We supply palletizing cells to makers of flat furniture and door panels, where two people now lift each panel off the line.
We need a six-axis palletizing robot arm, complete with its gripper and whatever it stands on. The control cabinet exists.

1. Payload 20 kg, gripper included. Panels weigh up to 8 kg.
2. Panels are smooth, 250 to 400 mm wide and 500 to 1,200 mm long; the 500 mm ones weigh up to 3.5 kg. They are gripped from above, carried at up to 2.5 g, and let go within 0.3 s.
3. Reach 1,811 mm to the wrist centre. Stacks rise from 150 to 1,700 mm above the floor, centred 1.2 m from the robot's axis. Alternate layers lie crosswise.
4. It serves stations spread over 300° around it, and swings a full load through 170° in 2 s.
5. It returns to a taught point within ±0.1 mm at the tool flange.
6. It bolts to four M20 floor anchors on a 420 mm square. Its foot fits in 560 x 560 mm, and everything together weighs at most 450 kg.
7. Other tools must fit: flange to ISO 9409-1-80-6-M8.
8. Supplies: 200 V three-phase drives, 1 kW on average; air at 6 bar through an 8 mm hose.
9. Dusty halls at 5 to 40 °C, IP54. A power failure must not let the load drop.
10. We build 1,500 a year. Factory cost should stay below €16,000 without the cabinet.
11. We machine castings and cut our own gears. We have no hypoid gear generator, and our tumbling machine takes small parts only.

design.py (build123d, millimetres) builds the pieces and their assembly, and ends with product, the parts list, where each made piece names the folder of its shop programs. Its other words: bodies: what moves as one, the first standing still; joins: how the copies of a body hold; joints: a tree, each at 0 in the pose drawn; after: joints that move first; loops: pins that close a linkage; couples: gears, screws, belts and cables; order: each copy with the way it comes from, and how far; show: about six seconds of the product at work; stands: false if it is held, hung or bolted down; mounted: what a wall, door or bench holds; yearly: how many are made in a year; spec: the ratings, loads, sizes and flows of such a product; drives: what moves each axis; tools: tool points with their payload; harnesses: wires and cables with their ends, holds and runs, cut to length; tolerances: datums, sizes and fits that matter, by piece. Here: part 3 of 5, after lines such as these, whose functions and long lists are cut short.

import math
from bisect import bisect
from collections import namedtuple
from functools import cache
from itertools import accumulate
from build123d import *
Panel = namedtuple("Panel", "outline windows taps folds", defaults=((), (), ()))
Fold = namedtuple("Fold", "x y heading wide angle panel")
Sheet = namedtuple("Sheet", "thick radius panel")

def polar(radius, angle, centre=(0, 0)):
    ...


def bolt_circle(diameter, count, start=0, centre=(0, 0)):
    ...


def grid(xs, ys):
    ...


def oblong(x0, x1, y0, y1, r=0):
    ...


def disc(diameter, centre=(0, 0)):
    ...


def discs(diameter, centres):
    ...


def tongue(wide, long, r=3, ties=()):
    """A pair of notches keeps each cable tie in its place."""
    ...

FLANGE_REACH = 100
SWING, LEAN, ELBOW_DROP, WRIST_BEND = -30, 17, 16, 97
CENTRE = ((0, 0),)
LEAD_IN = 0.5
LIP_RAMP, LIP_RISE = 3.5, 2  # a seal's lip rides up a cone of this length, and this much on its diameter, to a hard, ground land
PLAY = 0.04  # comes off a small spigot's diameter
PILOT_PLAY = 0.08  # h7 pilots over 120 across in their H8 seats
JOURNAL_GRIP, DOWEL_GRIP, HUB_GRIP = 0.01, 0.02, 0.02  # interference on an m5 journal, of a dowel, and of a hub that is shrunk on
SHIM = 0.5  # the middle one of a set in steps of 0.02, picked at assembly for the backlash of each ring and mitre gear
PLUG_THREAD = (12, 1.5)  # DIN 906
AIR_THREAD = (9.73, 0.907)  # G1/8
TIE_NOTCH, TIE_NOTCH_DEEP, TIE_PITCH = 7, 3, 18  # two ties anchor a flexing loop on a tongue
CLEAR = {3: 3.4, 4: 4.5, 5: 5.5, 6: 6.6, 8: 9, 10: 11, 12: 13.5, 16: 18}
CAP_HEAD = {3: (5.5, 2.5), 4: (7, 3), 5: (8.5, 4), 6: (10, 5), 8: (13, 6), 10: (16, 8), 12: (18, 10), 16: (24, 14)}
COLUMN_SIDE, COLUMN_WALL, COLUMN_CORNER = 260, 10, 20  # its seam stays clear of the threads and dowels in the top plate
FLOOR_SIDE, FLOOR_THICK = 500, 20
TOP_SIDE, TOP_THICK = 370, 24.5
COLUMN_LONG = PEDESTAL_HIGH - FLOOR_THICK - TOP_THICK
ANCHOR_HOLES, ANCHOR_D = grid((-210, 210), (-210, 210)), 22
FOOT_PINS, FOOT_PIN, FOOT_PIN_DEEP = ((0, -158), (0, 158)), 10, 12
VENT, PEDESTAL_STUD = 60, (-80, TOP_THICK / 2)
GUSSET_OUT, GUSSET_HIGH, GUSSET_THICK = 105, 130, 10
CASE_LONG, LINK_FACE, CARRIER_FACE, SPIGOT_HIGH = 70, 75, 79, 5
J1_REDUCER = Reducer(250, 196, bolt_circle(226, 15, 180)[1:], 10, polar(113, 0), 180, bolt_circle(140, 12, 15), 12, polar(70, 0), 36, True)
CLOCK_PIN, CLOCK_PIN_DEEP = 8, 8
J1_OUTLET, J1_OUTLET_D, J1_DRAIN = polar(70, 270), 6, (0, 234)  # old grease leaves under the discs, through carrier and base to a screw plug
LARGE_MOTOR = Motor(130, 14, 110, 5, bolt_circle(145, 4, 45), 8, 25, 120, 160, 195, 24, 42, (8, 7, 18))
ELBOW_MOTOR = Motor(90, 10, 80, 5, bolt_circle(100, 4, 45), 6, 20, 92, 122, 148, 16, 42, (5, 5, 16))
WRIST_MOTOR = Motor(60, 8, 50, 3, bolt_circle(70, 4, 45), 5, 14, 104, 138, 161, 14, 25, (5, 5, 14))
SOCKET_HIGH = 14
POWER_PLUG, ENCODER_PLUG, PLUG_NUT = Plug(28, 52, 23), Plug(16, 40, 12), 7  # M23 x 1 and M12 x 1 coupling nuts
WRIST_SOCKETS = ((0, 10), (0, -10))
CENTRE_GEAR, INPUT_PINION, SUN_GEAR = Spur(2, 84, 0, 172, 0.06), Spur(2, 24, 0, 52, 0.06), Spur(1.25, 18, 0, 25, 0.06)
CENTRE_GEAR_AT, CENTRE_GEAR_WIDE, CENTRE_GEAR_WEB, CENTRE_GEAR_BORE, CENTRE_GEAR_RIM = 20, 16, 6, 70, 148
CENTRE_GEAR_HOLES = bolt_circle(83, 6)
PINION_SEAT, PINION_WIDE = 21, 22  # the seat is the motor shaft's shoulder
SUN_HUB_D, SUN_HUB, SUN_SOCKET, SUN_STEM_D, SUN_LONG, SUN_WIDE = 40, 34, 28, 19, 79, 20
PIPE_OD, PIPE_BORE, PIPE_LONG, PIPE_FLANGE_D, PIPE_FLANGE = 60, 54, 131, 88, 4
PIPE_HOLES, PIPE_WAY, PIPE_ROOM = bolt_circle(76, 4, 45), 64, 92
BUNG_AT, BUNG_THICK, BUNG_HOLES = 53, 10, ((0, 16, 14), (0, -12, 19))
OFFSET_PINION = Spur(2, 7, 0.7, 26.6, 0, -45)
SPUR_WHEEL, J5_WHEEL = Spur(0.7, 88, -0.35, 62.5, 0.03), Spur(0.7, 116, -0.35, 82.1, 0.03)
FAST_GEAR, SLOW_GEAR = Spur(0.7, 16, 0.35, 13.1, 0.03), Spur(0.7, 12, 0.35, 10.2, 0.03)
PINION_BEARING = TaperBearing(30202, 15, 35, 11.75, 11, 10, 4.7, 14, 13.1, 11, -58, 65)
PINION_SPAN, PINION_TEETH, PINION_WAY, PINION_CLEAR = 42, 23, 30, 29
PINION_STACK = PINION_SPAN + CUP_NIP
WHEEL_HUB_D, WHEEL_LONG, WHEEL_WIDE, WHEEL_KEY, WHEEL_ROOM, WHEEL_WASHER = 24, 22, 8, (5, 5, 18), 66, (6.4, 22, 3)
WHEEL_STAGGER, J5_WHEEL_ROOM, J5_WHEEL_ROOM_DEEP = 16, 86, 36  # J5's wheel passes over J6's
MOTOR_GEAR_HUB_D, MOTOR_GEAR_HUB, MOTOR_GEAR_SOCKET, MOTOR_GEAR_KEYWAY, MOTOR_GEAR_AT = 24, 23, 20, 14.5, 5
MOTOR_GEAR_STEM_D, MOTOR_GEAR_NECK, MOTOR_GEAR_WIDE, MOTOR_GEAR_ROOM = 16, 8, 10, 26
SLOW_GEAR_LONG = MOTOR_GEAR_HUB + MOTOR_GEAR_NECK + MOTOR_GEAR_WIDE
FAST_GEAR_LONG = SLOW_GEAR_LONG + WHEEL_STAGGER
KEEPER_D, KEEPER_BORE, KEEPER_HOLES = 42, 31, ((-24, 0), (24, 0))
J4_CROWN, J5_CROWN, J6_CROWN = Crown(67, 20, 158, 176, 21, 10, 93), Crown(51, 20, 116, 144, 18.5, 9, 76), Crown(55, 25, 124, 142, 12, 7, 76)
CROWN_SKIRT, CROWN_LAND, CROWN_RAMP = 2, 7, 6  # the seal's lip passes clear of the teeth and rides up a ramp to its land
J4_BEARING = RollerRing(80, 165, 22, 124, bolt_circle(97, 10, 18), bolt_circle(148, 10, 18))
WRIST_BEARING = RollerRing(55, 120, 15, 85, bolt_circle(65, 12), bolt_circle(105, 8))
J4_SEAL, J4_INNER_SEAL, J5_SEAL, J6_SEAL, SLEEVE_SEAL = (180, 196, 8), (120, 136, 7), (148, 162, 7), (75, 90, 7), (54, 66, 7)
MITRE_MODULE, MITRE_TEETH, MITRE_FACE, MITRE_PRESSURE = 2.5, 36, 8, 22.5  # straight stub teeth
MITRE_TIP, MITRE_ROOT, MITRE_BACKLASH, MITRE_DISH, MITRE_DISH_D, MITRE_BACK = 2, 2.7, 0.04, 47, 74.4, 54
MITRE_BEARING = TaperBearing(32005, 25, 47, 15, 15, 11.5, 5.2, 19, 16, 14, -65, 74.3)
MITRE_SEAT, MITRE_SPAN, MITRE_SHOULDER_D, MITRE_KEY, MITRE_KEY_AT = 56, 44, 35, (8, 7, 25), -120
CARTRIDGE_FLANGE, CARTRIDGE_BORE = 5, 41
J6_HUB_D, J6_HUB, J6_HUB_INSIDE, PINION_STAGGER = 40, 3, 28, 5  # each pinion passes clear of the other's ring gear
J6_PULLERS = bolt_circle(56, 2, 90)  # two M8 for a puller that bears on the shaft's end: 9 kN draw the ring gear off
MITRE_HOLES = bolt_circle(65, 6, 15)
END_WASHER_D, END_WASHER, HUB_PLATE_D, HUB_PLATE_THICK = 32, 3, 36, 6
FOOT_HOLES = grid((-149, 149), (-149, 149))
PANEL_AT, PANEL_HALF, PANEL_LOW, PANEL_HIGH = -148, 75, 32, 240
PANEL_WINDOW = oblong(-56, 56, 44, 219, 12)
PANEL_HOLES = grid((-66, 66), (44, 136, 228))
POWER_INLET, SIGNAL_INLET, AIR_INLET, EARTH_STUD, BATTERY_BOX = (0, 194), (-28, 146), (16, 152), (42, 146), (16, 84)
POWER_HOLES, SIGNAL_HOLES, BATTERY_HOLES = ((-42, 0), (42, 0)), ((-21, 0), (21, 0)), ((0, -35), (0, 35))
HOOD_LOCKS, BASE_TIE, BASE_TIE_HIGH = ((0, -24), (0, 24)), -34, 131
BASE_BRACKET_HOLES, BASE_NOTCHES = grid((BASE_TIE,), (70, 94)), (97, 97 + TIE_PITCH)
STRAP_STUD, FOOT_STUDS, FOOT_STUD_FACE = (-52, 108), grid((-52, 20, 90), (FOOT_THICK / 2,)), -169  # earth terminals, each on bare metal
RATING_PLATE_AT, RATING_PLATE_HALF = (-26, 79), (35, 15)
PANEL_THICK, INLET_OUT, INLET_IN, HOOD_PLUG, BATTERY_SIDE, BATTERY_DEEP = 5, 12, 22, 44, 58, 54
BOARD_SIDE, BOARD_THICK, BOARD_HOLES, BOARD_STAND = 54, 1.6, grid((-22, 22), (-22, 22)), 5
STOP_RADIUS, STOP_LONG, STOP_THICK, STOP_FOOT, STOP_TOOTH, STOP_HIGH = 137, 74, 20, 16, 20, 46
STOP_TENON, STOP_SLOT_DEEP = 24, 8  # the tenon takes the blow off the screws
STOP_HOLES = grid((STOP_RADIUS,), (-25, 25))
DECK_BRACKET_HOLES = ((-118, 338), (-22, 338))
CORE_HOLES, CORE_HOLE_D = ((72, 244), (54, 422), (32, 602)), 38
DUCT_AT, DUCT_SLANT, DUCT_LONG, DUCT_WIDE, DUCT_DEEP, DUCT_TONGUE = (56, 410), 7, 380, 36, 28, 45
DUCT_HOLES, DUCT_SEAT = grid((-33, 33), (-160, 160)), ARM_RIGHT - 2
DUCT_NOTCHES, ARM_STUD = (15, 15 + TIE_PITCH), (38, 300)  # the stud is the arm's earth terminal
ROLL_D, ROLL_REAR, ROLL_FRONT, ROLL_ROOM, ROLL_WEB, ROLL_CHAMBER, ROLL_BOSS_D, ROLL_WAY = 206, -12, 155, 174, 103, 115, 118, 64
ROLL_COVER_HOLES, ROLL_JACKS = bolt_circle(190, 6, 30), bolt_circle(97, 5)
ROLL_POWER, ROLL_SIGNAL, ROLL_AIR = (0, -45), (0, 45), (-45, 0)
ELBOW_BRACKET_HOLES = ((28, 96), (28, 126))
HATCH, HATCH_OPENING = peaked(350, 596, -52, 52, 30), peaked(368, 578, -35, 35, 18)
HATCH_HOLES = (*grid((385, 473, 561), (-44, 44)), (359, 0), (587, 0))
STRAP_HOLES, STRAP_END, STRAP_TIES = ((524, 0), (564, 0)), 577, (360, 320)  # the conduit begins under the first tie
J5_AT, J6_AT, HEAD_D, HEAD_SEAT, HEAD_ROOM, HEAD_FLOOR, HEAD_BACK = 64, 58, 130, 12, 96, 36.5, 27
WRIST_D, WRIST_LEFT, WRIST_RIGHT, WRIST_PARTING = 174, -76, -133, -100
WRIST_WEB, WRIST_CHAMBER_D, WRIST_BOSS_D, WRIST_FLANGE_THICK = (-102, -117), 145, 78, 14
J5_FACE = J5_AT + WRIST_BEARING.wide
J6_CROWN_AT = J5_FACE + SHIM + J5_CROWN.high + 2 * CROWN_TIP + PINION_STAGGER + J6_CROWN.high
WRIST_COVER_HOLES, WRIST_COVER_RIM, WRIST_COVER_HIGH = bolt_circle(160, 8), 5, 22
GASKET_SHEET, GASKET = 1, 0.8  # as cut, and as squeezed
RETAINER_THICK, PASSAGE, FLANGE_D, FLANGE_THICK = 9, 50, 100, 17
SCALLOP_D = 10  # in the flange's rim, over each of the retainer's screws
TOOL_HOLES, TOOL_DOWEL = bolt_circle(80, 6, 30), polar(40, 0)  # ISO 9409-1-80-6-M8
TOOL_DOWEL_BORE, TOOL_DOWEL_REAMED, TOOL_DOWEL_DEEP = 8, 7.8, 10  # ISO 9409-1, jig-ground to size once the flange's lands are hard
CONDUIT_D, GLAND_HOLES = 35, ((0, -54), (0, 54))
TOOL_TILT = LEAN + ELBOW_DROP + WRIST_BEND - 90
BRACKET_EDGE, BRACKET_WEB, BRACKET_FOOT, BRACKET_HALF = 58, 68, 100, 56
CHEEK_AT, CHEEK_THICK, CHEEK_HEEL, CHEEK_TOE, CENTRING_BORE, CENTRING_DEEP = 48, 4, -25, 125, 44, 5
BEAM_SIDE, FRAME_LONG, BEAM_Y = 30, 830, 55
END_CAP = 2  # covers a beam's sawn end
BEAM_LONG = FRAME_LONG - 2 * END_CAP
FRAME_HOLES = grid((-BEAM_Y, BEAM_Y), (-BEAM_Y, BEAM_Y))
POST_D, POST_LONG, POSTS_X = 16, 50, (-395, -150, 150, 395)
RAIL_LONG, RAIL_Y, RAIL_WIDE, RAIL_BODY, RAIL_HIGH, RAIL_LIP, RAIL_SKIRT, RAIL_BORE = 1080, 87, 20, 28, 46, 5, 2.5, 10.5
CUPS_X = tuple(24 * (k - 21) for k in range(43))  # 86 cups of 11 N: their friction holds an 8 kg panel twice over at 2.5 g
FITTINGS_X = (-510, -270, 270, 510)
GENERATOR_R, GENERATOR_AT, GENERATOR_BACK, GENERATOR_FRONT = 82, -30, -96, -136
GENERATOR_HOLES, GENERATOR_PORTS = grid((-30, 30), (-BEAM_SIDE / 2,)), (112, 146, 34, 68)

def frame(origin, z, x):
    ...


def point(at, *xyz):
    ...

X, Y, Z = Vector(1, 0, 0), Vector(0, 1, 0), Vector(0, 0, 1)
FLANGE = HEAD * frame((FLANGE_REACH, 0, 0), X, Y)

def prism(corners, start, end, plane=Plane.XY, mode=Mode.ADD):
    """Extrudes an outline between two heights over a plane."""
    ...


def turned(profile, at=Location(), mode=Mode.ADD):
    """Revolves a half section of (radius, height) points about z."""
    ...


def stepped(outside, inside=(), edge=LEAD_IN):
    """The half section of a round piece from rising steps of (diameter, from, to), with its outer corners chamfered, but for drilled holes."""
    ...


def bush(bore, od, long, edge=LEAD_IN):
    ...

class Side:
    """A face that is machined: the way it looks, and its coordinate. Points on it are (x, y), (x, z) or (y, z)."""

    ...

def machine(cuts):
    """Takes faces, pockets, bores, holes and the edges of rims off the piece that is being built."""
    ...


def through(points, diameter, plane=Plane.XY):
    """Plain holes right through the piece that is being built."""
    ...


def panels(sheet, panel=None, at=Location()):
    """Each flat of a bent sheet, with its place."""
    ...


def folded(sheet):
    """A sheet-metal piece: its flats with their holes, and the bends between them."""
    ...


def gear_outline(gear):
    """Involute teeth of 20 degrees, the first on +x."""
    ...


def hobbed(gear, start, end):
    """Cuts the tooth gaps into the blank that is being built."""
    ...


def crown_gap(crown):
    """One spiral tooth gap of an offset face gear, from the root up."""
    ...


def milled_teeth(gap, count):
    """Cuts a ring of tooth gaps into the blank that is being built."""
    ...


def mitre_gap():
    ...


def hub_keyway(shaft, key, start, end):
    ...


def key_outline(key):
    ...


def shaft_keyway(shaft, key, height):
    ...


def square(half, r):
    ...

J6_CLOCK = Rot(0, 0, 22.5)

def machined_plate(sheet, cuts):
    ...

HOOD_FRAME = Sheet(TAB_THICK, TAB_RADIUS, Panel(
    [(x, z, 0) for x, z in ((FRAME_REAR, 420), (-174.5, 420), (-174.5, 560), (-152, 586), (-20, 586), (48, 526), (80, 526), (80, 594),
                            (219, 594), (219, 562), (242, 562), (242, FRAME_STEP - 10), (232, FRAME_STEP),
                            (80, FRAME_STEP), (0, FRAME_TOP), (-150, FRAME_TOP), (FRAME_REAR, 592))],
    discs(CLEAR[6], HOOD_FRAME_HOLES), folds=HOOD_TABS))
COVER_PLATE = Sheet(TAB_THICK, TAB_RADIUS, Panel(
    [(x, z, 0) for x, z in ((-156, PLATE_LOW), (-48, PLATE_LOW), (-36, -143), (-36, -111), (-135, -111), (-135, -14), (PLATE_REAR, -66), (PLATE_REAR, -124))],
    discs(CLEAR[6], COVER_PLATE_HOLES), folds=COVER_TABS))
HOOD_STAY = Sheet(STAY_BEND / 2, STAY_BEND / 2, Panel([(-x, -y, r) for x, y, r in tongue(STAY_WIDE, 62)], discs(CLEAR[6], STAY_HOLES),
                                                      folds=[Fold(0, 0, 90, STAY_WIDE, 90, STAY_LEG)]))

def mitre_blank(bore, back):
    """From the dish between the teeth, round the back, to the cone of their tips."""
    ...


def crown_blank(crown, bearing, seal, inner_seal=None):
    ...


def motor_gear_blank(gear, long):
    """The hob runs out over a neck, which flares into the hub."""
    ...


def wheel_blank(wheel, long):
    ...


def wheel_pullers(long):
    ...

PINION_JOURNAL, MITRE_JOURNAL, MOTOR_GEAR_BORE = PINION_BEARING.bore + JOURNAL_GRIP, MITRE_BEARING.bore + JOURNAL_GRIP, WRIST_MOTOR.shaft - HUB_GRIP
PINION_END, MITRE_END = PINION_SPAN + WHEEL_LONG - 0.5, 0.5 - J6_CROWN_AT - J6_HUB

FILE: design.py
MITRE_CUPS = (MITRE_BEARING.wide - MITRE_SEAT - MITRE_SPAN, -MITRE_SEAT - MITRE_BEARING.wide)  # the backs of the rear and the front cup
J6_FRONT = J6_AT + WRIST_BEARING.wide
CABLE_PIPE = stepped([(PIPE_FLANGE_D, -PIPE_FLANGE, 0), (PIPE_OD, 0, PIPE_LONG - LIP_RAMP), (PIPE_OD - LIP_RISE, PIPE_LONG, PIPE_LONG)],
                     [(PIPE_BORE, -PIPE_FLANGE, PIPE_LONG)], 0.8)
CENTRE_GEAR_BLANK = stepped([(CENTRE_GEAR.od, 0, CENTRE_GEAR_WIDE)], [(CENTRE_GEAR_BORE, 0, CENTRE_GEAR_WEB), (CENTRE_GEAR_RIM, CENTRE_GEAR_WEB, CENTRE_GEAR_WIDE)])
J1_PINION_BLANK, J3_PINION_BLANK = (bush(motor.shaft, INPUT_PINION.od, PINION_WIDE) for motor in (LARGE_MOTOR, ELBOW_MOTOR))
SUN_BLANK = stepped([(SUN_HUB_D, 0, SUN_HUB), (SUN_STEM_D, SUN_HUB, SUN_LONG - SUN_WIDE), (SUN_GEAR.od, SUN_LONG - SUN_WIDE, SUN_LONG)],
                    [(LARGE_MOTOR.shaft, 0, SUN_SOCKET), (CLEAR[6], SUN_SOCKET, SUN_LONG)])
FAST_GEAR_BLANK, SLOW_GEAR_BLANK = motor_gear_blank(FAST_GEAR, FAST_GEAR_LONG), motor_gear_blank(SLOW_GEAR, SLOW_GEAR_LONG)
J5_WHEEL_LONG = WHEEL_LONG + WHEEL_STAGGER
WHEEL_BLANK, J5_WHEEL_BLANK = wheel_blank(SPUR_WHEEL, WHEEL_LONG), wheel_blank(J5_WHEEL, J5_WHEEL_LONG)
PINION_BLANK = stepped([(OFFSET_PINION.od, -SHIM - PINION_TEETH, -SHIM), (PINION_JOURNAL, -SHIM, PINION_END)], edge=0.3)
J4_CROWN_BLANK, J5_CROWN_BLANK = crown_blank(J4_CROWN, J4_BEARING, J4_SEAL, J4_INNER_SEAL), crown_blank(J5_CROWN, WRIST_BEARING, J5_SEAL)
J6_CROWN_BLANK = stepped([(J6_HUB_D, -J6_HUB, 0), (J6_CROWN.od, 0, J6_CROWN.high), (J6_HUB_D, J6_CROWN.high, J6_HUB_INSIDE)],
                         [(MITRE_BEARING.bore, -J6_HUB, J6_HUB_INSIDE)], 0.3)
MITRE_RING_BLANK = mitre_blank(WRIST_BEARING.bore, [(WRIST_BEARING.bore / 2, SHIM - J6_AT + LEAD_IN), (WRIST_BEARING.bore / 2 + LEAD_IN, SHIM - J6_AT),
                                                    (WRIST_BOSS_D / 2, SHIM - J6_AT), (WRIST_BOSS_D / 2, -MITRE_BACK)])
MITRE_STEM = stepped([(MITRE_JOURNAL, MITRE_END, SHIM - MITRE_SEAT), (MITRE_SHOULDER_D, SHIM - MITRE_SEAT, -MITRE_BACK)])
MITRE_SHAFT_BLANK = mitre_blank(0, [(0, MITRE_END), *MITRE_STEM[:-4], (MITRE_SHOULDER_D / 2, -MITRE_BACK)])
CARTRIDGE_REAR, CARTRIDGE_FRONT = MITRE_CUPS[0] - MITRE_BEARING.cup, MITRE_CUPS[1] + MITRE_BEARING.cup
CARTRIDGE_BLANK = stepped([(WRIST_BEARING.bore - PLAY / 2, CARTRIDGE_REAR, -J5_FACE - CARTRIDGE_FLANGE), (WRIST_BOSS_D, -J5_FACE - CARTRIDGE_FLANGE, -J5_FACE),
                           (WRIST_BEARING.bore + JOURNAL_GRIP, -J5_FACE, CARTRIDGE_FRONT)],
                          [(MITRE_BEARING.od, CARTRIDGE_REAR, MITRE_CUPS[0]), (CARTRIDGE_BORE, *MITRE_CUPS), (MITRE_BEARING.od, MITRE_CUPS[1], CARTRIDGE_FRONT)])
FLANGE_NOSE, FLANGE_PILOT, FLANGE_SEAT = (x - FLANGE_REACH for x in (HEAD_BACK + 1, MITRE_DISH, J6_FRONT))
FLANGE_PILOT_D = WRIST_BEARING.bore - PLAY / 2  # it centres both the bearing and the hollow mitre gear
FLANGE_BLANK = stepped([(SLEEVE_SEAL[0] - LIP_RISE, FLANGE_NOSE, FLANGE_NOSE), (SLEEVE_SEAL[0], FLANGE_NOSE + LIP_RAMP, FLANGE_PILOT - 2),
                        (FLANGE_PILOT_D, FLANGE_PILOT, FLANGE_SEAT), (J6_SEAL[0] - LIP_RISE, FLANGE_SEAT, FLANGE_SEAT),
                        (J6_SEAL[0], FLANGE_SEAT + 2, -FLANGE_THICK), (FLANGE_D, -FLANGE_THICK, 0)], [(PASSAGE, FLANGE_NOSE, 0)])
RETAINER_BLANK = stepped([(HEAD_D - 2, -CROWN_SKIRT, RETAINER_THICK)],
                         [(WRIST_BEARING.od, -CROWN_SKIRT, 0), (J6_SEAL[1] - 3, 0, RETAINER_THICK - J6_SEAL[2]), (J6_SEAL[1], RETAINER_THICK - J6_SEAL[2], RETAINER_THICK)])
WRIST_COVER_BLANK = [(WRIST_CHAMBER_D / 2, 0), (WRIST_D / 2 - 1, 0), (WRIST_D / 2 - 1, WRIST_COVER_RIM - 1), (WRIST_D / 2 - 2, WRIST_COVER_RIM),
                     (75, WRIST_COVER_RIM), (69, 12), (30, WRIST_COVER_HIGH), (0, WRIST_COVER_HIGH), (0, WRIST_COVER_HIGH - 3),
                     (29, WRIST_COVER_HIGH - 3), (66, 9)]
PINION_SPACER = (28, PINION_BEARING.od - 0.1, PINION_STACK - 2 * PINION_BEARING.wide, 0.3)  # bore, outside, length and chamfer
# Bore, outside and length. Each sleeve is ground to preload its pair of bearings by 0.02 under the end screw, the spacer to J6's backlash
PINION_SLEEVE, MITRE_SLEEVE = (16, 20, PINION_STACK - 2 * PINION_BEARING.cone), (26, 30, MITRE_SPAN - 2 * MITRE_BEARING.cone)
CROWN_SPACER = (26, 34, J6_CROWN_AT - J6_HUB_INSIDE - MITRE_SEAT - MITRE_SPAN)
POST_BLANK = stepped([(POST_D, 0, POST_LONG)])

CENTRE_GEAR_CUTS = [Side("-Z", 0).drill(CENTRE_GEAR_HOLES, CLEAR[5], CENTRE_GEAR_WEB + 1)]
CARTRIDGE_CUTS = [Side("+Z", -J5_FACE).drill(WRIST_BEARING.inner_holes, CLEAR[5], CARTRIDGE_FLANGE + 0.5)]
PINION_CUTS = [shaft_keyway(PINION_JOURNAL, WHEEL_KEY, PINION_SPAN + WHEEL_LONG / 2), Side("+Z", PINION_END).tap(CENTRE, 6, 15)]
J4_CROWN_CUTS, J5_CROWN_CUTS = ([Side("+Z", crown.web).drill(ring.outer_holes, CLEAR[5], crown.web + 0.2)] for crown, ring in ((J4_CROWN, J4_BEARING), (J5_CROWN, WRIST_BEARING)))
J6_CROWN_CUTS = [Side("+Z", J6_CROWN.high).ring(J6_HUB_D, J6_CROWN.inside, J6_CROWN.high - J6_CROWN.web), Side("+Z", J6_CROWN.web).tap(J6_PULLERS, 8, J6_CROWN.web + 2.5)]
MITRE_RING_CUTS = [Side("+Z", -MITRE_DISH).drill(MITRE_HOLES, CLEAR[5], J6_AT - MITRE_DISH + 0.5)]
MITRE_SHAFT_CUTS = [shaft_keyway(MITRE_JOURNAL, MITRE_KEY, MITRE_KEY_AT), Side("-Z", MITRE_END).tap(CENTRE, 8, 16)]
FLANGE_CUTS = [Side("+Z", 0).bore(9.5, 6, MITRE_HOLES), Side("+Z", -6).drill(MITRE_HOLES, CLEAR[5], 22), Side("+Z", 0).tap(TOOL_HOLES, 8, 10),
               Side("+Z", 0).ream([TOOL_DOWEL], TOOL_DOWEL_REAMED, TOOL_DOWEL_DEEP + 0.5),
               *[Side("+Z", 0, J6_CLOCK).pocket([*disc(SCALLOP_D, inner), *disc(SCALLOP_D, outer)], FLANGE_THICK + 0.5)
                 for inner, outer in zip(WRIST_BEARING.outer_holes, bolt_circle(WRIST_BEARING.od, 8))]]
RETAINER_CUTS = [Side("+Z", RETAINER_THICK).bore(9.5, 6, WRIST_BEARING.outer_holes), Side("+Z", RETAINER_THICK - 6).drill(WRIST_BEARING.outer_holes, CLEAR[5], 3.5)]
WRIST_COVER_CUTS = [Side("+Z", WRIST_COVER_RIM).drill(WRIST_COVER_HOLES, CLEAR[4], WRIST_COVER_RIM + 0.5)]
PIPE_CUTS = [Side("-Z", -PIPE_FLANGE).drill(PIPE_HOLES, CLEAR[4], PIPE_FLANGE + 0.5)]
POST_CUTS = [Side("+Z", POST_LONG).tap(CENTRE, 6, 13), Side("-Z", 0).tap(CENTRE, 6, 13)]


def turned_piece(profile, cuts=()):
    with BuildPart() as piece:
        turned(profile)
        machine(cuts)
    return piece.part


def make_cable_pipe():
    with BuildPart() as pipe:
        turned(CABLE_PIPE)
        machine(PIPE_CUTS)
    return pipe.part


def make_centre_gear():
    with BuildPart() as gear:
        turned(CENTRE_GEAR_BLANK)
        machine(CENTRE_GEAR_CUTS)
        hobbed(CENTRE_GEAR, 0, CENTRE_GEAR_WIDE)
    return gear.part


def input_pinion(blank, motor):
    with BuildPart() as pinion:
        turned(blank)
        hub_keyway(motor.shaft, motor.key, 0, PINION_WIDE)
        hobbed(INPUT_PINION, 0, PINION_WIDE)
    return pinion.part


def make_j1_pinion():
    return input_pinion(J1_PINION_BLANK, LARGE_MOTOR)


def make_j3_pinion():
    return input_pinion(J3_PINION_BLANK, ELBOW_MOTOR)


def make_j2_input_gear():
    with BuildPart() as gear:
        turned(SUN_BLANK)
        hub_keyway(LARGE_MOTOR.shaft, LARGE_MOTOR.key, 0, PINION_WIDE)
        hobbed(SUN_GEAR, SUN_LONG - SUN_WIDE, SUN_LONG)
    return gear.part


def motor_gear(blank, teeth, long):
    with BuildPart() as gear:
        turned(blank)
        hub_keyway(WRIST_MOTOR.shaft, WRIST_MOTOR.key, 0, MOTOR_GEAR_KEYWAY)
        hobbed(teeth, long - MOTOR_GEAR_WIDE, long)
    return gear.part


def make_motor_gear_16():
    return motor_gear(FAST_GEAR_BLANK, FAST_GEAR, FAST_GEAR_LONG)


def make_motor_gear_12():
    return motor_gear(SLOW_GEAR_BLANK, SLOW_GEAR, SLOW_GEAR_LONG)


def spur_wheel(blank, teeth, long):
    with BuildPart() as wheel:
        turned(blank)
        machine(wheel_pullers(long))
        hub_keyway(PINION_BEARING.bore, WHEEL_KEY, 0, long)
        hobbed(teeth, long - WHEEL_WIDE, long)
    return wheel.part


def make_spur_wheel():
    return spur_wheel(WHEEL_BLANK, SPUR_WHEEL, WHEEL_LONG)


def make_j5_spur_wheel():
    return spur_wheel(J5_WHEEL_BLANK, J5_WHEEL, J5_WHEEL_LONG)


def make_offset_pinion():
    with BuildPart() as pinion:
        turned(PINION_BLANK)
        machine(PINION_CUTS)
        hobbed(OFFSET_PINION, -SHIM - PINION_TEETH, -SHIM)
    return pinion.part


def ring_gear(blank, crown, cuts):
    with BuildPart() as gear:
        turned(blank)
        machine(cuts)
        milled_teeth(crown_gap(crown), crown.teeth)
    return gear.part


def make_j4_ring_gear():
    return ring_gear(J4_CROWN_BLANK, J4_CROWN, J4_CROWN_CUTS)


def make_j5_ring_gear():
    return ring_gear(J5_CROWN_BLANK, J5_CROWN, J5_CROWN_CUTS)


def make_j6_ring_gear():
    with BuildPart() as gear:
        turned(J6_CROWN_BLANK)
        machine(J6_CROWN_CUTS)
        hub_keyway(MITRE_BEARING.bore, MITRE_KEY, -J6_HUB, J6_HUB_INSIDE)
        milled_teeth(crown_gap(J6_CROWN), J6_CROWN.teeth)
    return gear.part


def mitre_gear(blank, cuts):
    with BuildPart() as gear:
        turned(blank)
        machine(cuts)
        milled_teeth(mitre_gap(), MITRE_TEETH)
    return gear.part


def make_hollow_bevel_gear():
    return mitre_gear(MITRE_RING_BLANK, MITRE_RING_CUTS)


def make_bevel_gear_shaft():
    return mitre_gear(MITRE_SHAFT_BLANK, MITRE_SHAFT_CUTS)


def make_tool_flange():
    return turned_piece(FLANGE_BLANK, [*FLANGE_CUTS, Side("+Z", 0).bore(TOOL_DOWEL_BORE, TOOL_DOWEL_DEEP, [TOOL_DOWEL])])


def make_seal_retainer():
    return turned_piece(RETAINER_BLANK, RETAINER_CUTS)


def make_wrist_cover():
    return turned_piece(WRIST_COVER_BLANK, WRIST_COVER_CUTS)


def make_pinion_spacer():
    return turned_piece(bush(*PINION_SPACER))


def make_bevel_cartridge():
    return turned_piece(CARTRIDGE_BLANK, CARTRIDGE_CUTS)


def make_pinion_sleeve():
    return make_ring(*PINION_SLEEVE)


def make_bevel_sleeve():
    return make_ring(*MITRE_SLEEVE)


def make_ring_gear_spacer():
    return make_ring(*CROWN_SPACER)


def make_frame_post():
    return turned_piece(POST_BLANK, POST_CUTS)

# ---------------------------------------------------------------- Sheet and plate

def about(centre, points):
    return [(centre[0] + x, centre[1] + y) for x, y in points]


def tapped(points, thread):
    return [(x, y, thread) for x, y in points]


def shim(bore, od, holes):
    return Sheet(SHIM, 0, Panel(disc(od), [disc(bore), *discs(CLEAR[5], holes)]))


FLOOR_PLATE = Sheet(FLOOR_THICK, 0, Panel(square(FLOOR_SIDE / 2, 20), discs(ANCHOR_D, ANCHOR_HOLES)))
TOP_PLATE = Sheet(math.ceil(TOP_THICK), 0, Panel(square(TOP_SIDE / 2, 20), [disc(VENT)]))
TOP_REAR = Side("-X", -TOP_SIDE / 2)
TOP_PLATE_CUTS = [Side("+Z", TOP_THICK).face(square(TOP_SIDE / 2 + 1, 20), 1), Side("+Z", TOP_THICK).tap(FOOT_HOLES, 16, TOP_THICK + 5),
                  Side("+Z", TOP_THICK).ream(FOOT_PINS, FOOT_PIN - DOWEL_GRIP, TOP_THICK + 1), TOP_REAR.tap([PEDESTAL_STUD], 6, 12)]
GUSSET = Sheet(GUSSET_THICK, 0, Panel([(0, 0, 0), (GUSSET_OUT, 0, 0), (GUSSET_OUT, 15, 0), (15, GUSSET_HIGH, 0), (0, GUSSET_HIGH, 0)]))
STOP_HALF = [(STOP_TENON / 2 - 1, 2 - STOP_SLOT_DEEP, 1), (STOP_TENON / 2, 0, 0), (STOP_LONG / 2, 0, 0), (STOP_LONG / 2 - 2, STOP_FOOT - 2, 2),
             (STOP_TOOTH / 2 + 4, STOP_FOOT + 4, -4), (STOP_TOOTH / 2 - 2, STOP_HIGH - 2, 2)]
STOP_BLOCK = Sheet(STOP_THICK, 0, Panel([*STOP_HALF, *[(-x, y, r) for x, y, r in STOP_HALF[::-1]]]))
STOP_BLOCK_CUTS = [Side("-Y", 0).drill([(along, STOP_THICK / 2) for _, along in STOP_HOLES], CLEAR[12], STOP_FOOT + 1)]
J4_SHIM, J5_SHIM = (shim(ring.race + 9, ring.od - 0.5, ring.outer_holes) for ring in (J4_BEARING, WRIST_BEARING))
MITRE_SHIM = shim(WRIST_BEARING.bore + 0.5, WRIST_BOSS_D, MITRE_HOLES)
INLET_SCREWS = [*about(POWER_INLET, POWER_HOLES), *about(SIGNAL_INLET, SIGNAL_HOLES), *about(BATTERY_BOX, BATTERY_HOLES)]
CONNECTOR_PLATE = Sheet(PANEL_THICK, 0, Panel(
    oblong(-PANEL_HALF, PANEL_HALF, PANEL_LOW, PANEL_HIGH, 8),
    [*discs(CLEAR[5], PANEL_HOLES), oblong(POWER_INLET[0] - 34, POWER_INLET[0] + 34, POWER_INLET[1] - 17, POWER_INLET[1] + 17, 2), disc(28, SIGNAL_INLET),
     disc(14.5, AIR_INLET), [(BATTERY_BOX[0] + x, BATTERY_BOX[1] + y, r) for x, y, r in square(BATTERY_SIDE / 2 + 0.5, 5)]],
    [*tapped(INLET_SCREWS, 4), *tapped([EARTH_STUD, STRAP_STUD, *BASE_BRACKET_HOLES], 5)]))
RATING_PLATE = Sheet(1, 0, Panel(oblong(*(way * half for half in RATING_PLATE_HALF for way in (-1, 1)), 2)))
PANEL_GASKET = Sheet(GASKET_SHEET, 0, Panel(CONNECTOR_PLATE.panel.outline, [*discs(CLEAR[5], PANEL_HOLES), PANEL_WINDOW]))
BASE_BRACKET = Sheet(3, 3, Panel(oblong(BASE_TIE - 10, BASE_TIE + 10, 60, 112), discs(CLEAR[5], BASE_BRACKET_HOLES),
                                 folds=[Fold(BASE_TIE, 112, 90, 20, 90, Panel(tongue(20, BASE_NOTCHES[1] + 11, ties=BASE_NOTCHES)))]))
DECK_TIE, DECK_TIE_HIGH, DECK_NOTCHES = -26, 410, (44, 44 + TIE_PITCH)
DECK_BRACKET = Sheet(4, 4, Panel(
    [(-127, 332, 3), (DECK_TIE + 13, 332, 3), (DECK_TIE + 16, DECK_TIE_HIGH - 8, 0), (DECK_TIE - 16, DECK_TIE_HIGH - 8, 0), (DECK_TIE - 20, 351, -4), (-127, 344, 3)],
    discs(CLEAR[6], DECK_BRACKET_HOLES), folds=[Fold(DECK_TIE, DECK_TIE_HIGH - 8, 90, 20, 90, Panel(tongue(20, DECK_NOTCHES[1] + 12, ties=DECK_NOTCHES)))]))
ELBOW_BRACKET = Sheet(3, 3, Panel(oblong(-4, 40, 84, 138, 4), discs(CLEAR[6], ELBOW_BRACKET_HOLES), folds=[Fold(-4, 111, 180, 20, -90, Panel(tongue(20, 60), [oblong(-4, 4, 30, 34, 1)]))]))
ROLL_SOCKET_SCREWS = [*about(ROLL_POWER, SIGNAL_HOLES), *about(ROLL_SIGNAL, SIGNAL_HOLES)]
ROLL_BRACKET_HOLES = [(BASE_TIE_HIGH - high, 0) for _, high in BASE_BRACKET_HOLES]
ROLL_COVER = Sheet(4, 0, Panel(disc(ROLL_D - 2), [*discs(CLEAR[5], ROLL_COVER_HOLES), *discs(28, (ROLL_POWER, ROLL_SIGNAL)), disc(14.5, ROLL_AIR)],
                               [*tapped(ROLL_SOCKET_SCREWS, 4), *tapped(ROLL_BRACKET_HOLES, 5)]))
ROLL_GASKET = Sheet(GASKET_SHEET, 0, Panel(ROLL_COVER.panel.outline, [*discs(CLEAR[5], ROLL_COVER_HOLES), disc(ROLL_ROOM + 2)]))
CABLE_STRAP = Sheet(6, 0, Panel([(STRAP_END - y, x, r) for x, y, r in tongue(24, STRAP_END - STRAP_TIES[-1] + 12, 5, [STRAP_END - tie for tie in STRAP_TIES])],
                                discs(CLEAR[6], STRAP_HOLES)))
HATCH_COVER = Sheet(3, 0, Panel(HATCH, discs(CLEAR[5], HATCH_HOLES)))
HATCH_GASKET = Sheet(GASKET_SHEET, 0, Panel(HATCH, [*discs(CLEAR[5], HATCH_HOLES), HATCH_OPENING]))
WRIST_GASKET = Sheet(GASKET_SHEET, 0, Panel(disc(WRIST_D - 2), [*discs(CLEAR[4], WRIST_COVER_HOLES), disc(WRIST_CHAMBER_D + 1)]))
KEEPER = Sheet(4, 0, Panel([(*KEEPER_HOLES[0], 6), *disc(KEEPER_D), (*KEEPER_HOLES[1], 6), *disc(KEEPER_D)], [*discs(CLEAR[4], KEEPER_HOLES), disc(KEEPER_BORE)]))
END_DISC = Sheet(END_WASHER, 0, Panel(disc(END_WASHER_D), [disc(CLEAR[6])]))
HUB_PLATE = Sheet(HUB_PLATE_THICK, 0, Panel(disc(HUB_PLATE_D), [disc(CLEAR[8])]))
DUCT_FOOT = Panel(tongue(DUCT_LONG, 19, 5), discs(CLEAR[6] + 0.4, [(y, x - DUCT_WIDE / 2 - 6) for x, y in DUCT_HOLES if x > 0]))
DUCT_WALL = Panel(oblong(-DUCT_LONG / 2, DUCT_LONG / 2, 0, DUCT_DEEP - 6), folds=[Fold(0, DUCT_DEEP - 6, 90, DUCT_LONG, 90, DUCT_FOOT)])
DUCT_END = [(x, DUCT_LONG / 2 + max(y, 4), r) for x, y, r in
            ((DUCT_WIDE / 2, 0, 0), *tongue(22, DUCT_TONGUE, ties=DUCT_NOTCHES)[1:], (-11, 0, 0), (-DUCT_WIDE / 2, 0, 0))]
CABLE_COVER = Sheet(2, 2, Panel([*DUCT_END, *[(-x, -y, r) for x, y, r in DUCT_END]],
                                folds=[Fold(*polar(DUCT_WIDE / 2, heading), heading, DUCT_LONG, -90, DUCT_WALL) for heading in (0, 180)]))
TOOL_TWIST = 90 - SWING
SOLE_WINDOW = [(0, 29, 9), (35, 55, 9), (35, 115, 9), (0, 141, 9), (-35, 115, 9), (-35, 55, 9)]  # a straight driver reaches all six screws in the flange
BRACKET_SOLE = Panel([(-BRACKET_HALF, 0, 0), (BRACKET_HALF, 0, 0), (0, BRACKET_FOOT, 92)], [SOLE_WINDOW],
                     tapped([point(Pos(0, BRACKET_FOOT) * Rot(0, 0, TOOL_TWIST), *spot)[:2] for spot in FRAME_HOLES], 6))
BRACKET_BACK = Panel(oblong(-BRACKET_HALF, BRACKET_HALF, 0, BRACKET_WEB), folds=[Fold(0, BRACKET_WEB, 90, 2 * BRACKET_HALF, 90 - TOOL_TILT, BRACKET_SOLE)])
TOOL_BRACKET = Sheet(6, 8, Panel(
    [*square(BRACKET_HALF, 30)[:2], (BRACKET_HALF, BRACKET_EDGE, 0), (-BRACKET_HALF, BRACKET_EDGE, 0)], [disc(PASSAGE), *discs(CLEAR[8], TOOL_HOLES)],
    folds=[Fold(0, BRACKET_EDGE, 90, 2 * BRACKET_HALF, 90, BRACKET_BACK)]))
TOOL_BRACKET_CUTS = [Side("-Z", 0).ream([TOOL_DOWEL], TOOL_DOWEL_BORE - DOWEL_GRIP, TOOL_BRACKET.thick + 1)]
# Two cheeks close the bracket to a box
CHEEK = Sheet(CHEEK_THICK, 0, Panel([(*point(at, 0, along, TOOL_BRACKET.thick)[1:], 0) for (_, at), ends in
                                     zip(panels(TOOL_BRACKET), ((CHEEK_HEEL, BRACKET_EDGE), (0, BRACKET_WEB), (0, CHEEK_TOE))) for along in ends]))
CENTRING_RING = bush(CENTRING_BORE, PASSAGE - PLAY, CENTRING_DEEP + TOOL_BRACKET.thick + 3, 1)  # ISO 9409-1, pilot 50
TOOL = FLANGE * panels(TOOL_BRACKET)[-1][1] * Pos(0, BRACKET_FOOT) * Rot(0, 0, TOOL_TWIST)


def both_rims(thick):
    return [Side("-Z", 0).rim(), Side("+Z", thick).rim()]


def make_floor_plate():
    return machined_plate(FLOOR_PLATE, both_rims(FLOOR_THICK))


def make_top_plate():
    return machined_plate(TOP_PLATE, TOP_PLATE_CUTS + both_rims(TOP_THICK))


def make_gusset():
    return folded(GUSSET)


def make_stop_block():
    return machined_plate(STOP_BLOCK, STOP_BLOCK_CUTS)


def make_j4_gear_shim():
    return folded(J4_SHIM)


def make_j5_gear_shim():
    return folded(J5_SHIM)


def make_hollow_gear_shim():
    return folded(MITRE_SHIM)


def make_connector_gasket():
    return folded(PANEL_GASKET)


def make_j4_cover_gasket():
    return folded(ROLL_GASKET)


def make_connector_plate():
    return folded(CONNECTOR_PLATE)


def make_rating_plate():
    return folded(RATING_PLATE)


def make_base_bracket():
    return folded(BASE_BRACKET)


def make_deck_bracket():
    return folded(DECK_BRACKET)


def make_elbow_bracket():
    return folded(ELBOW_BRACKET)


def make_hood_frame():
    return folded(HOOD_FRAME)


def make_hood_stay():
    return folded(HOOD_STAY)


def make_elbow_cover_plate():
    return folded(COVER_PLATE)


def make_j4_rear_cover():
    return folded(ROLL_COVER)


def make_cable_strap():
    return folded(CABLE_STRAP)


def make_forearm_cover():
    return folded(HATCH_COVER)


def make_forearm_gasket():
    return folded(HATCH_GASKET)


def make_wrist_gasket():
    return folded(WRIST_GASKET)


def make_bearing_keeper():
    return folded(KEEPER)


def make_shaft_end_plate():
    return folded(END_DISC)


def make_hub_end_plate():
    return folded(HUB_PLATE)


def make_cable_cover():
    return folded(CABLE_COVER)


def make_tool_bracket():
    return machined_plate(TOOL_BRACKET, TOOL_BRACKET_CUTS)


def make_bracket_cheek():
    return folded(CHEEK)


def make_centring_ring():
    return turned_piece(CENTRING_RING)


def make_battery_board():
    return folded(Sheet(BOARD_THICK, 0, Panel(square(BOARD_SIDE / 2, 0), discs(3.2, BOARD_HOLES))))


# ---------------------------------------------------------------- Sections

BEAM_HALF = [(15, -15), (15, -4), (13, -4), (13, -12.5), (5.5, -12.5), (5.5, 12.5), (13, 12.5), (13, 4), (15, 4), (15, 15)]  # slot 8
BEAM_SECTION = [*BEAM_HALF, *[(-y, -z) for y, z in BEAM_HALF]]
BEAM_WEB_GAP = 7
BEAM_CORE = [(y, z) for y, z, _ in oblong(-BEAM_WEB_GAP / 2, BEAM_WEB_GAP / 2, -12.5, 12.5)]  # the screws pass between two webs, which bear their force
BEAM_CUTS = [Side("+Z", BEAM_SIDE / 2).drill(grid((*POSTS_X, -BEAM_Y, BEAM_Y), (0,)), CLEAR[6], BEAM_SIDE + 1)]
RAIL_SECTION = [(-RAIL_WIDE / 2 - RAIL_SKIRT, -RAIL_HIGH), (-RAIL_WIDE / 2, -RAIL_HIGH), (-RAIL_WIDE / 2, -RAIL_BODY), (RAIL_WIDE / 2, -RAIL_BODY), (RAIL_WIDE / 2, -RAIL_LIP),
                (RAIL_Y - BEAM_Y + 11, -RAIL_LIP), (RAIL_Y - BEAM_Y + 11, 0), (-RAIL_WIDE / 2 - RAIL_SKIRT, 0)]
RAIL_GALLERY = (0, -RAIL_BODY / 2)
RAIL_ENDS = (Side("+X", RAIL_LONG / 2), Side("-X", -RAIL_LONG / 2))
RAIL_CUTS = [Side("+Z", 0).drill(grid(POSTS_X, (RAIL_Y - BEAM_Y,)), CLEAR[6], RAIL_LIP + 1), Side("+Z", 0).tap(grid(FITTINGS_X, (0,)), AIR_THREAD, 14),
             Side("-Z", -RAIL_BODY).tap(grid(CUPS_X, (0,)), 5, 8), *[end.tap([RAIL_GALLERY], PLUG_THREAD, 13) for end in RAIL_ENDS]]


def make_column():
    with BuildPart() as column:
        with BuildSketch():
            RectangleRounded(COLUMN_SIDE, COLUMN_SIDE, COLUMN_CORNER)
            offset(amount=-COLUMN_WALL, mode=Mode.SUBTRACT)
        extrude(amount=COLUMN_LONG)
    return column.part


def make_frame_beam():
    with BuildPart() as beam:
        with BuildSketch(Plane.YZ):
            Polygon(*BEAM_SECTION, align=None)
            Polygon(*BEAM_CORE, align=None, mode=Mode.SUBTRACT)
        extrude(amount=BEAM_LONG / 2, both=True)
        machine(BEAM_CUTS)
    return beam.part


def make_vacuum_rail():
    with BuildPart() as rail:
        with BuildSketch(Plane.YZ):
            Polygon(*RAIL_SECTION, align=None)
            with Locations(RAIL_GALLERY):
                Circle(RAIL_BORE / 2, mode=Mode.SUBTRACT)
        extrude(amount=RAIL_LONG / 2, both=True)
        machine(RAIL_CUTS)
    return rail.part


# ---------------------------------------------------------------- Bought units

def o_ring_groove(pilot, start, centre=(0, 0)):
    turned(bush(pilot + 1.4, pilot + 6.8, 1.6, 0), Pos(*centre, start), Mode.SUBTRACT)


def make_reducer_case(reducer):
    """The pin ring, with the outer races of the two main bearings."""
    with BuildPart() as case:
        turned(stepped([(reducer.od, -CASE_LONG, 0), (reducer.pilot - PILOT_PLAY, 0, SPIGOT_HIGH)],
                       [(reducer.out_d + 16, -CASE_LONG, 8 - CASE_LONG), (reducer.out_d + PLAY, 8 - CASE_LONG, -45), (reducer.out_d - 12, -45, -25),
                        (reducer.out_d + PLAY, -25, SPIGOT_HIGH)]))
        o_ring_groove(reducer.pilot, -1.6)
        through(reducer.case_holes, CLEAR[reducer.case_screw])
        machine([Side("-Z", -CASE_LONG).bore(CAP_HEAD[reducer.case_screw][0] + 1.5, 1.5 * reducer.case_screw + 1, reducer.case_holes),
                 Side("+Z", 0).ream([reducer.case_pin], CLOCK_PIN - DOWEL_GRIP, CLOCK_PIN_DEEP)])
    return case.part


def carrier_threads(reducer):
    face = Side("-Z", -CARRIER_FACE)
    return [face.tap(reducer.out_holes, reducer.out_screw, 23), *[face.tap(PIPE_HOLES, 4, 10)] * reducer.hollow]


def make_reducer_carrier(reducer):
    bore, room = (CENTRE_GEAR_BORE + PLAY, CENTRE_GEAR_BORE + 8) if reducer.hollow else (44 + PLAY, 52)
    with BuildPart() as carrier:
        turned(stepped([(reducer.out_d - PILOT_PLAY, -CARRIER_FACE, -CASE_LONG - 2), (reducer.out_d - PLAY, -CASE_LONG - 2, -45.05),
                        (reducer.out_d - 12.2, -45.05, -24.95), (reducer.out_d - PLAY, -24.95, -4)],
                       [((PIPE_OD + 0.1) * reducer.hollow, -CARRIER_FACE, -62), (bore, -62, -40.05), (room, -40.05, -24.95), (bore, -24.95, -4)]))
        machine([*carrier_threads(reducer), Side("-Z", -CARRIER_FACE).ream([reducer.out_pin], CLOCK_PIN - DOWEL_GRIP, CLOCK_PIN_DEEP)])
        if reducer is J1_REDUCER:
            machine([Side("-Z", -CARRIER_FACE).drill([J1_OUTLET], J1_OUTLET_D, CARRIER_FACE)])
            o_ring_groove(J1_OUTLET_D + 2, -CARRIER_FACE, J1_OUTLET)
        if reducer.hollow:
            o_ring_groove(PIPE_OD + 2, -CARRIER_FACE)
    return carrier.part


SLEEVE_THREADS = [Side("+Z", CENTRE_GEAR_AT).tap(CENTRE_GEAR_HOLES, 5, 12)]


def make_reducer_input(reducer):
    with BuildPart() as sleeve:
        if reducer.hollow:
            d = CENTRE_GEAR_BORE - PLAY
            turned(stepped([(d, -60, -40), (d + 7.8, -40, -25), (d, -25, 8), (96, 8, CENTRE_GEAR_AT), (d, CENTRE_GEAR_AT, 25)], [(PIPE_OD + 3, -60, 25)]))
            machine(SLEEVE_THREADS)
        else:
            turned(stepped([(44 - PLAY, -50, -40), (51.8, -40, -25), (44 - PLAY, -25, -20)]))
            extrude(Face(gear_outline(SUN_GEAR._replace(od=SUN_GEAR.od + 0.6, shift=0.06, backlash=0))), -60, dir=Z, mode=Mode.SUBTRACT)
            through(CENTRE, SUN_GEAR.module * (SUN_GEAR.teeth - 1))
    return sleeve.part


def motor_can(motor, start, end, less=1):
    with BuildSketch(Plane.XY.offset(start)) as can:
        RegularPolygon(motor.side / 2 - less, 8, major_radius=False, rotation=22.5)
    extrude(can.sketch, end - start, dir=Z)


def socket_places(motor):
    """The mouths of the power and the encoder socket."""
    if motor is WRIST_MOTOR:
        return [Pos(*spot, motor.length + PLUG_NUT + 2) for spot in WRIST_SOCKETS]
    return [frame((motor.side / 2 + SOCKET_HIGH - back, 0, z), X, Y)
            for back, z in ((0, (motor.stator + motor.brake) / 2), (motor.side / 6, (motor.brake + motor.length) / 2 + 2))]


def make_motor_stator(motor):
    with BuildPart() as stator:
        prism(square(motor.side / 2, 5), 0, motor.flange)
        prism(disc(motor.pilot - PLAY), -motor.pilot_high, 0)
        chamfer(stator.edges().group_by(Axis.Z)[0], LEAD_IN)
        motor_can(motor, motor.flange, motor.stator)
        journal = motor.shaft + 6 + PLAY
        turned(stepped([(journal, -10, 16), (0.6 * motor.side + 1, 16, motor.stator - 10), (journal, motor.stator - 10, motor.stator)], edge=0), mode=Mode.SUBTRACT)
        o_ring_groove(motor.pilot, 0)
        through(motor.holes, CLEAR[motor.screw])
    return stator.part


def rotor_threads(motor):
    return [Side("-Z", -motor.reach).tap(CENTRE, 6, 16)] * (motor is not WRIST_MOTOR)


def shaft_end(motor):
    """The diameter of a motor's shaft, and the heights of its shoulder and of the middle of its key."""
    if motor is WRIST_MOTOR:
        return motor.shaft, -motor.pilot_high, -MOTOR_GEAR_AT - motor.key[2] / 2
    return motor.shaft - PLAY / 2, -PINION_SEAT, -(PINION_SEAT + motor.reach) / 2


def make_motor_rotor(motor):
    journal, (shaft, shoulder, key_at) = motor.shaft + 6, shaft_end(motor)
    with BuildPart() as rotor:
        turned(stepped([(shaft, -motor.reach, shoulder), (journal, shoulder, 16.05), (0.6 * motor.side, 16.05, motor.stator - 10.05),
                        (journal, motor.stator - 10.05, motor.stator + 4), (0.6 * motor.side, motor.stator + 4, motor.stator + 9),
                        (8, motor.stator + 9, motor.brake + 8)]))
        machine([shaft_keyway(motor.shaft, motor.key, key_at), *rotor_threads(motor)])
    return rotor.part


def make_motor_brake(motor):
    with BuildPart() as brake:
        motor_can(motor, motor.stator, motor.brake, 1.5)
        if motor is not WRIST_MOTOR:
            prism(disc(POWER_PLUG.thread), -SOCKET_HIGH - 3, 0, Plane(socket_places(motor)[0]))
        turned(stepped([(0.6 * motor.side + 2, motor.stator, motor.stator + 9.3), (12, motor.stator + 9.3, motor.brake)], edge=0), mode=Mode.SUBTRACT)
    return brake.part


def make_motor_encoder(motor):
    with BuildPart() as encoder:
        motor_can(motor, motor.brake, motor.length, motor.side / 6)
        chamfer(encoder.edges().group_by(Axis.Z)[-1], motor.side / 30)
        motor_can(motor, motor.brake, motor.brake + 4, 1.5)
        if motor is not WRIST_MOTOR:
            prism(disc(ENCODER_PLUG.thread), -SOCKET_HIGH - 3, 0, Plane(socket_places(motor)[1]))
        else:
            for socket in socket_places(motor):
                prism(disc(ENCODER_PLUG.thread), -PLUG_NUT - 4, 0, Plane(socket))
        prism(disc(motor.side / 2), motor.brake, motor.brake + 12, mode=Mode.SUBTRACT)
    return encoder.part


def make_outer_ring(ring):
    with BuildPart() as outer:
        r, rim = ring.race / 2 + PLAY, (ring.od - (PILOT_PLAY if ring.od > 120 else PLAY)) / 2
        turned([(r, 0), (rim, 0), (rim, ring.wide), (r, ring.wide), (r, ring.wide / 2 + 3), (r + 3, ring.wide / 2), (r, ring.wide / 2 - 3)])
        through(ring.outer_holes, CLEAR[5])
    return outer.part


def ring_threads(ring):
    return [Side("+Z", ring.wide).tap(ring.inner_holes, 5, ring.wide)]


def make_inner_ring(ring):
    r = ring.race / 2
    return turned_piece([(ring.bore / 2, 0), (r, 0), (r, ring.wide / 2 - 3), (r + 3, ring.wide / 2), (r, ring.wide / 2 + 3), (r, ring.wide), (ring.bore / 2, ring.wide)],
                        ring_threads(ring))


def raceway(bearing, angle, z):
    return (z - bearing.apex) * math.tan(math.radians(angle))


def make_taper_cup(bearing):
    """Its back lies at the origin."""
    return turned_piece([(raceway(bearing, bearing.angle, 0) + PLAY, 0), (bearing.od / 2 - 0.6, 0), (bearing.od / 2, 0.6), (bearing.od / 2, bearing.cup),
                         (raceway(bearing, bearing.angle, bearing.cup) + PLAY, bearing.cup)])


def make_taper_cone(bearing):
    """The inner ring with its two ribs, the rollers and their cage."""
    taper, front, long = bearing.angle - bearing.lean, bearing.wide - bearing.cone, 0.68 * bearing.cone
    low, high = front + 0.13 * bearing.cone, front + 0.81 * bearing.cone
    small, large = (raceway(bearing, bearing.lean - taper, z) + 0.05 for z in (low, high))
    small_rib, large_rib = small + 0.12 * bearing.roller, large + 0.35 * bearing.roller
    with BuildPart() as cone:
        turned([(bearing.bore / 2, front), (small_rib, front), (small_rib, low), (small, low), (large, high), (large_rib, high), (large_rib, bearing.wide),
                (bearing.bore / 2 + 0.6, bearing.wide), (bearing.bore / 2, bearing.wide - 0.6)])
        with Locations(*[Rot(0, 0, 360 * k / bearing.rollers) * Pos(0, 0, bearing.apex) * Rot(0, bearing.lean, 0) * Pos(0, 0, bearing.slant) for k in range(bearing.rollers)]):
            Cone(*((bearing.slant + end * long / 2) * math.tan(math.radians(taper)) for end in (-1, 1)), long)
        turned([(raceway(bearing, bearing.lean, z) + out * bearing.roller, z) for out, z in ((0.1, low - 0.8), (0.22, low - 0.8), (0.22, high + 0.8), (0.1, high + 0.8))])
    return cone.part


def make_oil_seal(shaft, od, wide):
    # Rim and lip are drawn as fitted, without the oversize that presses them on
    r, h = shaft / 2, (od - shaft) / 2
    lip = [(0.25, 0), (0.93, 0), (1, 0.1), (1, 1), (0.72, 1), (0.72, 0.28), (0.4, 0.28), (0.4, 0.95), (0.23, 0.95), (0, 0.72)]
    return turned_piece([(r + a * h, b * wide) for a, b in lip])


def make_o_ring(bore, cord=2):
    with BuildPart() as ring:
        Torus((bore + cord) / 2, cord / 2)
    return ring.part


def hexagon(flats, start, end, mode=Mode.ADD):
    prism([(*spot, 0) for spot in bolt_circle(flats / math.cos(math.radians(30)), 6)], start, end, mode=mode)


def make_cap_screw(d, long):
    head, key = CAP_HEAD[d]
    with BuildPart() as screw:
        turned([(0, -long), (0.4 * d, -long), (d / 2, 0.1 * d - long), (d / 2, 0), (head / 2, 0), (head / 2, 0.9 * d), (head / 2 - 0.1 * d, d), (0, d)])
        hexagon(key, 0.45 * d, d, Mode.SUBTRACT)
    return screw.part


def make_button_screw(d, long):
    with BuildPart() as screw:
        turned([(0, -long), (0.4 * d, -long), (d / 2, 0.1 * d - long), (d / 2, 0), (0.95 * d, 0), (0.95 * d, 0.08 * d), (0.75 * d, 0.35 * d),
                (0.4 * d, 0.55 * d), (0, 0.55 * d)])
        hexagon(d / 2 + 0.5, 0.15 * d, d, Mode.SUBTRACT)
    return screw.part


def make_headless_screw(d, long):
    with BuildPart() as screw:
        turned(stepped([(d, -long, 0)]))
        hexagon(d / 2, -long / 2, 0, Mode.SUBTRACT)
    return screw.part


def make_ring(bore, od, thick):
    return turned_piece(bush(bore, od, thick, 0))


def make_dowel(d, long):
    return turned_piece(stepped([(d, 0, long)]))


def make_key(key):
    with BuildPart() as feather:
        prism(key_outline(key), 0, key[1])
    return feather.part


def make_stop_buffer(buffer):
    return turned_piece(stepped([(buffer.thread, -buffer.stud, 0), (buffer.d, 0, buffer.long)]))


def make_cable_bung():
    """It is 0.4 tight in the turret's deck."""
    return turned_piece(stepped([(PIPE_WAY + 0.4, 0, BUNG_THICK)], edge=1), [Side("+Z", BUNG_THICK).seat(d, BUNG_THICK, [spot]) for *spot, d in BUNG_HOLES])


def make_core_plug():
    """It is 0.4 tight, and its barb lies behind the arm's wall."""
    r = CORE_HOLE_D / 2 + 0.2
    return turned_piece([(0, -1), (r - 4, -1), (r - 4, -11), (r - 1.5, -11), (r + 1, -6.5), (r, -6), (r, 0), (r + 4, 0), (r + 4, 1.5), (r + 3, 2.5), (0, 2.5)])


LOCK_EARS = [(*spot, 5) for spot in HOOD_LOCKS]
LOCK_THREADS = [Side("+Z", INLET_OUT).tap(HOOD_LOCKS, 4, 8.5)]


def make_power_inlet():
    with BuildPart() as inlet:
        prism(oblong(-48, 48, -21, 21, 4), 0, 4)
        prism(oblong(-36, 36, -19, 19, 4), 4, INLET_OUT)
        prism(oblong(-33, 33, -16, 16, 2), -INLET_IN, 0)
        prism(LOCK_EARS, 0, INLET_OUT)
        machine(LOCK_THREADS)
        through(POWER_HOLES, CLEAR[4])
    return inlet.part


def make_power_hood():
    with BuildPart() as hood:
        prism(oblong(-36, 36, -19, 19, 5), 0, HOOD_PLUG)
        fillet(hood.edges().group_by(Axis.Z)[-1], 3)
        hexagon(30, HOOD_PLUG, HOOD_PLUG + 14)
        prism(LOCK_EARS, 0, 5)
        through(HOOD_LOCKS, CLEAR[4])
    return hood.part


def make_signal_inlet():
    with BuildPart() as inlet:
        prism(oblong(-27, 27, -18, 18, 8), 0, 4)
        prism(disc(27), -INLET_IN, 0)
        prism(disc(POWER_PLUG.thread), 4, INLET_OUT)
        through(SIGNAL_HOLES, CLEAR[4])
    return inlet.part


def make_round_plug(d, long, thread):
    return turned_piece(stepped([(d, -PLUG_NUT, 0.3 * long), (d - 3, 0.3 * long, 0.8 * long), (d - 6, 0.8 * long, long)], [(thread, -PLUG_NUT, 0), (0, 0, long)]))


def make_air_inlet():
    with BuildPart() as union:
        hexagon(17, 0, 5)
        prism(disc(14), -INLET_IN, INLET_OUT)
        Hole(3)
    return union.part


def make_air_inlet_nut():
    with BuildPart() as nut:
        hexagon(17, 0, 4)
        Hole(7)
    return nut.part


BATTERY_THREADS = [Side("-Z", -BATTERY_DEEP - BOARD_STAND).tap(BOARD_HOLES, 3, 7.5)]
CELLS = grid((-13.7, 13.7), (-13.7, 13.7))


def make_battery_box():
    with BuildPart() as box:
        prism(square(BATTERY_SIDE / 2, 5), -BATTERY_DEEP, 0)
        prism(oblong(-32, 32, -41, 41, 6), 0, 2)
        for spot in BOARD_HOLES:
            prism(disc(7, spot), -BATTERY_DEEP - BOARD_STAND, -BATTERY_DEEP)
        machine([Side("+Z", 2).bore(26.8, 50, CELLS), *BATTERY_THREADS])  # IEC 60086 size C
        through(BATTERY_HOLES, CLEAR[4])
    return box.part


def make_battery_lid():
    return folded(Sheet(2, 0, Panel(oblong(-32, 32, -41, 41, 6), discs(CLEAR[4], BATTERY_HOLES))))


def make_conduit_gland():
    with BuildPart() as gland:
        prism([(*GLAND_HOLES[0], 8), (0, 0, 25), (*GLAND_HOLES[1], 8), (0, 0, 25)], 0, 6)
        prism(disc(46), 6, 20)
        Hole(CONDUIT_D / 2)
        through(GLAND_HOLES, CLEAR[5])
    return gland.part


def make_slot_block():
    with BuildPart() as block:
        prism(oblong(-10, 10, -11, 11, 1), 0, 6)
        Hole(3)
    return block.part


def make_end_cap():
    """Its peg is 0.1 tight between the beam's webs."""
    with BuildPart() as cap:
        prism(square(BEAM_SIDE / 2, 0), 0, END_CAP)
        fillet(cap.edges().group_by(Axis.Z)[-1], 1)
        prism(oblong(-BEAM_WEB_GAP / 2 - 0.05, BEAM_WEB_GAP / 2 + 0.05, -12.4, 12.4, 2), -8, 0)
        chamfer(cap.edges().group_by(Axis.Z)[0], 1)
    return cap.part


def make_suction_cup():
    with BuildPart() as cup:
        hexagon(8, 0, 4)
        turned([(0, -5), (2.5, -5), (2.5, 4), (4.5, 4), (4.5, 9), (9, 13), (9, 14), (6, 18), (10, 24), (9, 24), (0, 14)])
        Hole(1)
    return cup.part


def make_hose_fitting():
    with BuildPart() as fitting:
        turned(stepped([(AIR_THREAD[0], -6, 0), (13.8, 0, 18.5), (12, 18.5, 21)]))
        hexagon(14, 0, 5)
        Hole(2.5)  # drawn with the end of the 8 x 5 hose that is pushed into it
    return fitting.part


GENERATOR_OUTLETS = [frame((x, y, z), (x, 0, z - GENERATOR_AT), Y) for y in (GENERATOR_FRONT + 10, GENERATOR_BACK - 10)
                     for x, z in (polar(GENERATOR_R + 12, angle, (0, GENERATOR_AT)) for angle in GENERATOR_PORTS)]
GENERATOR_INLETS = [frame((0, y, GENERATOR_AT + GENERATOR_R + 12), Z, X) for y in (GENERATOR_FRONT + 10, GENERATOR_BACK - 10)]
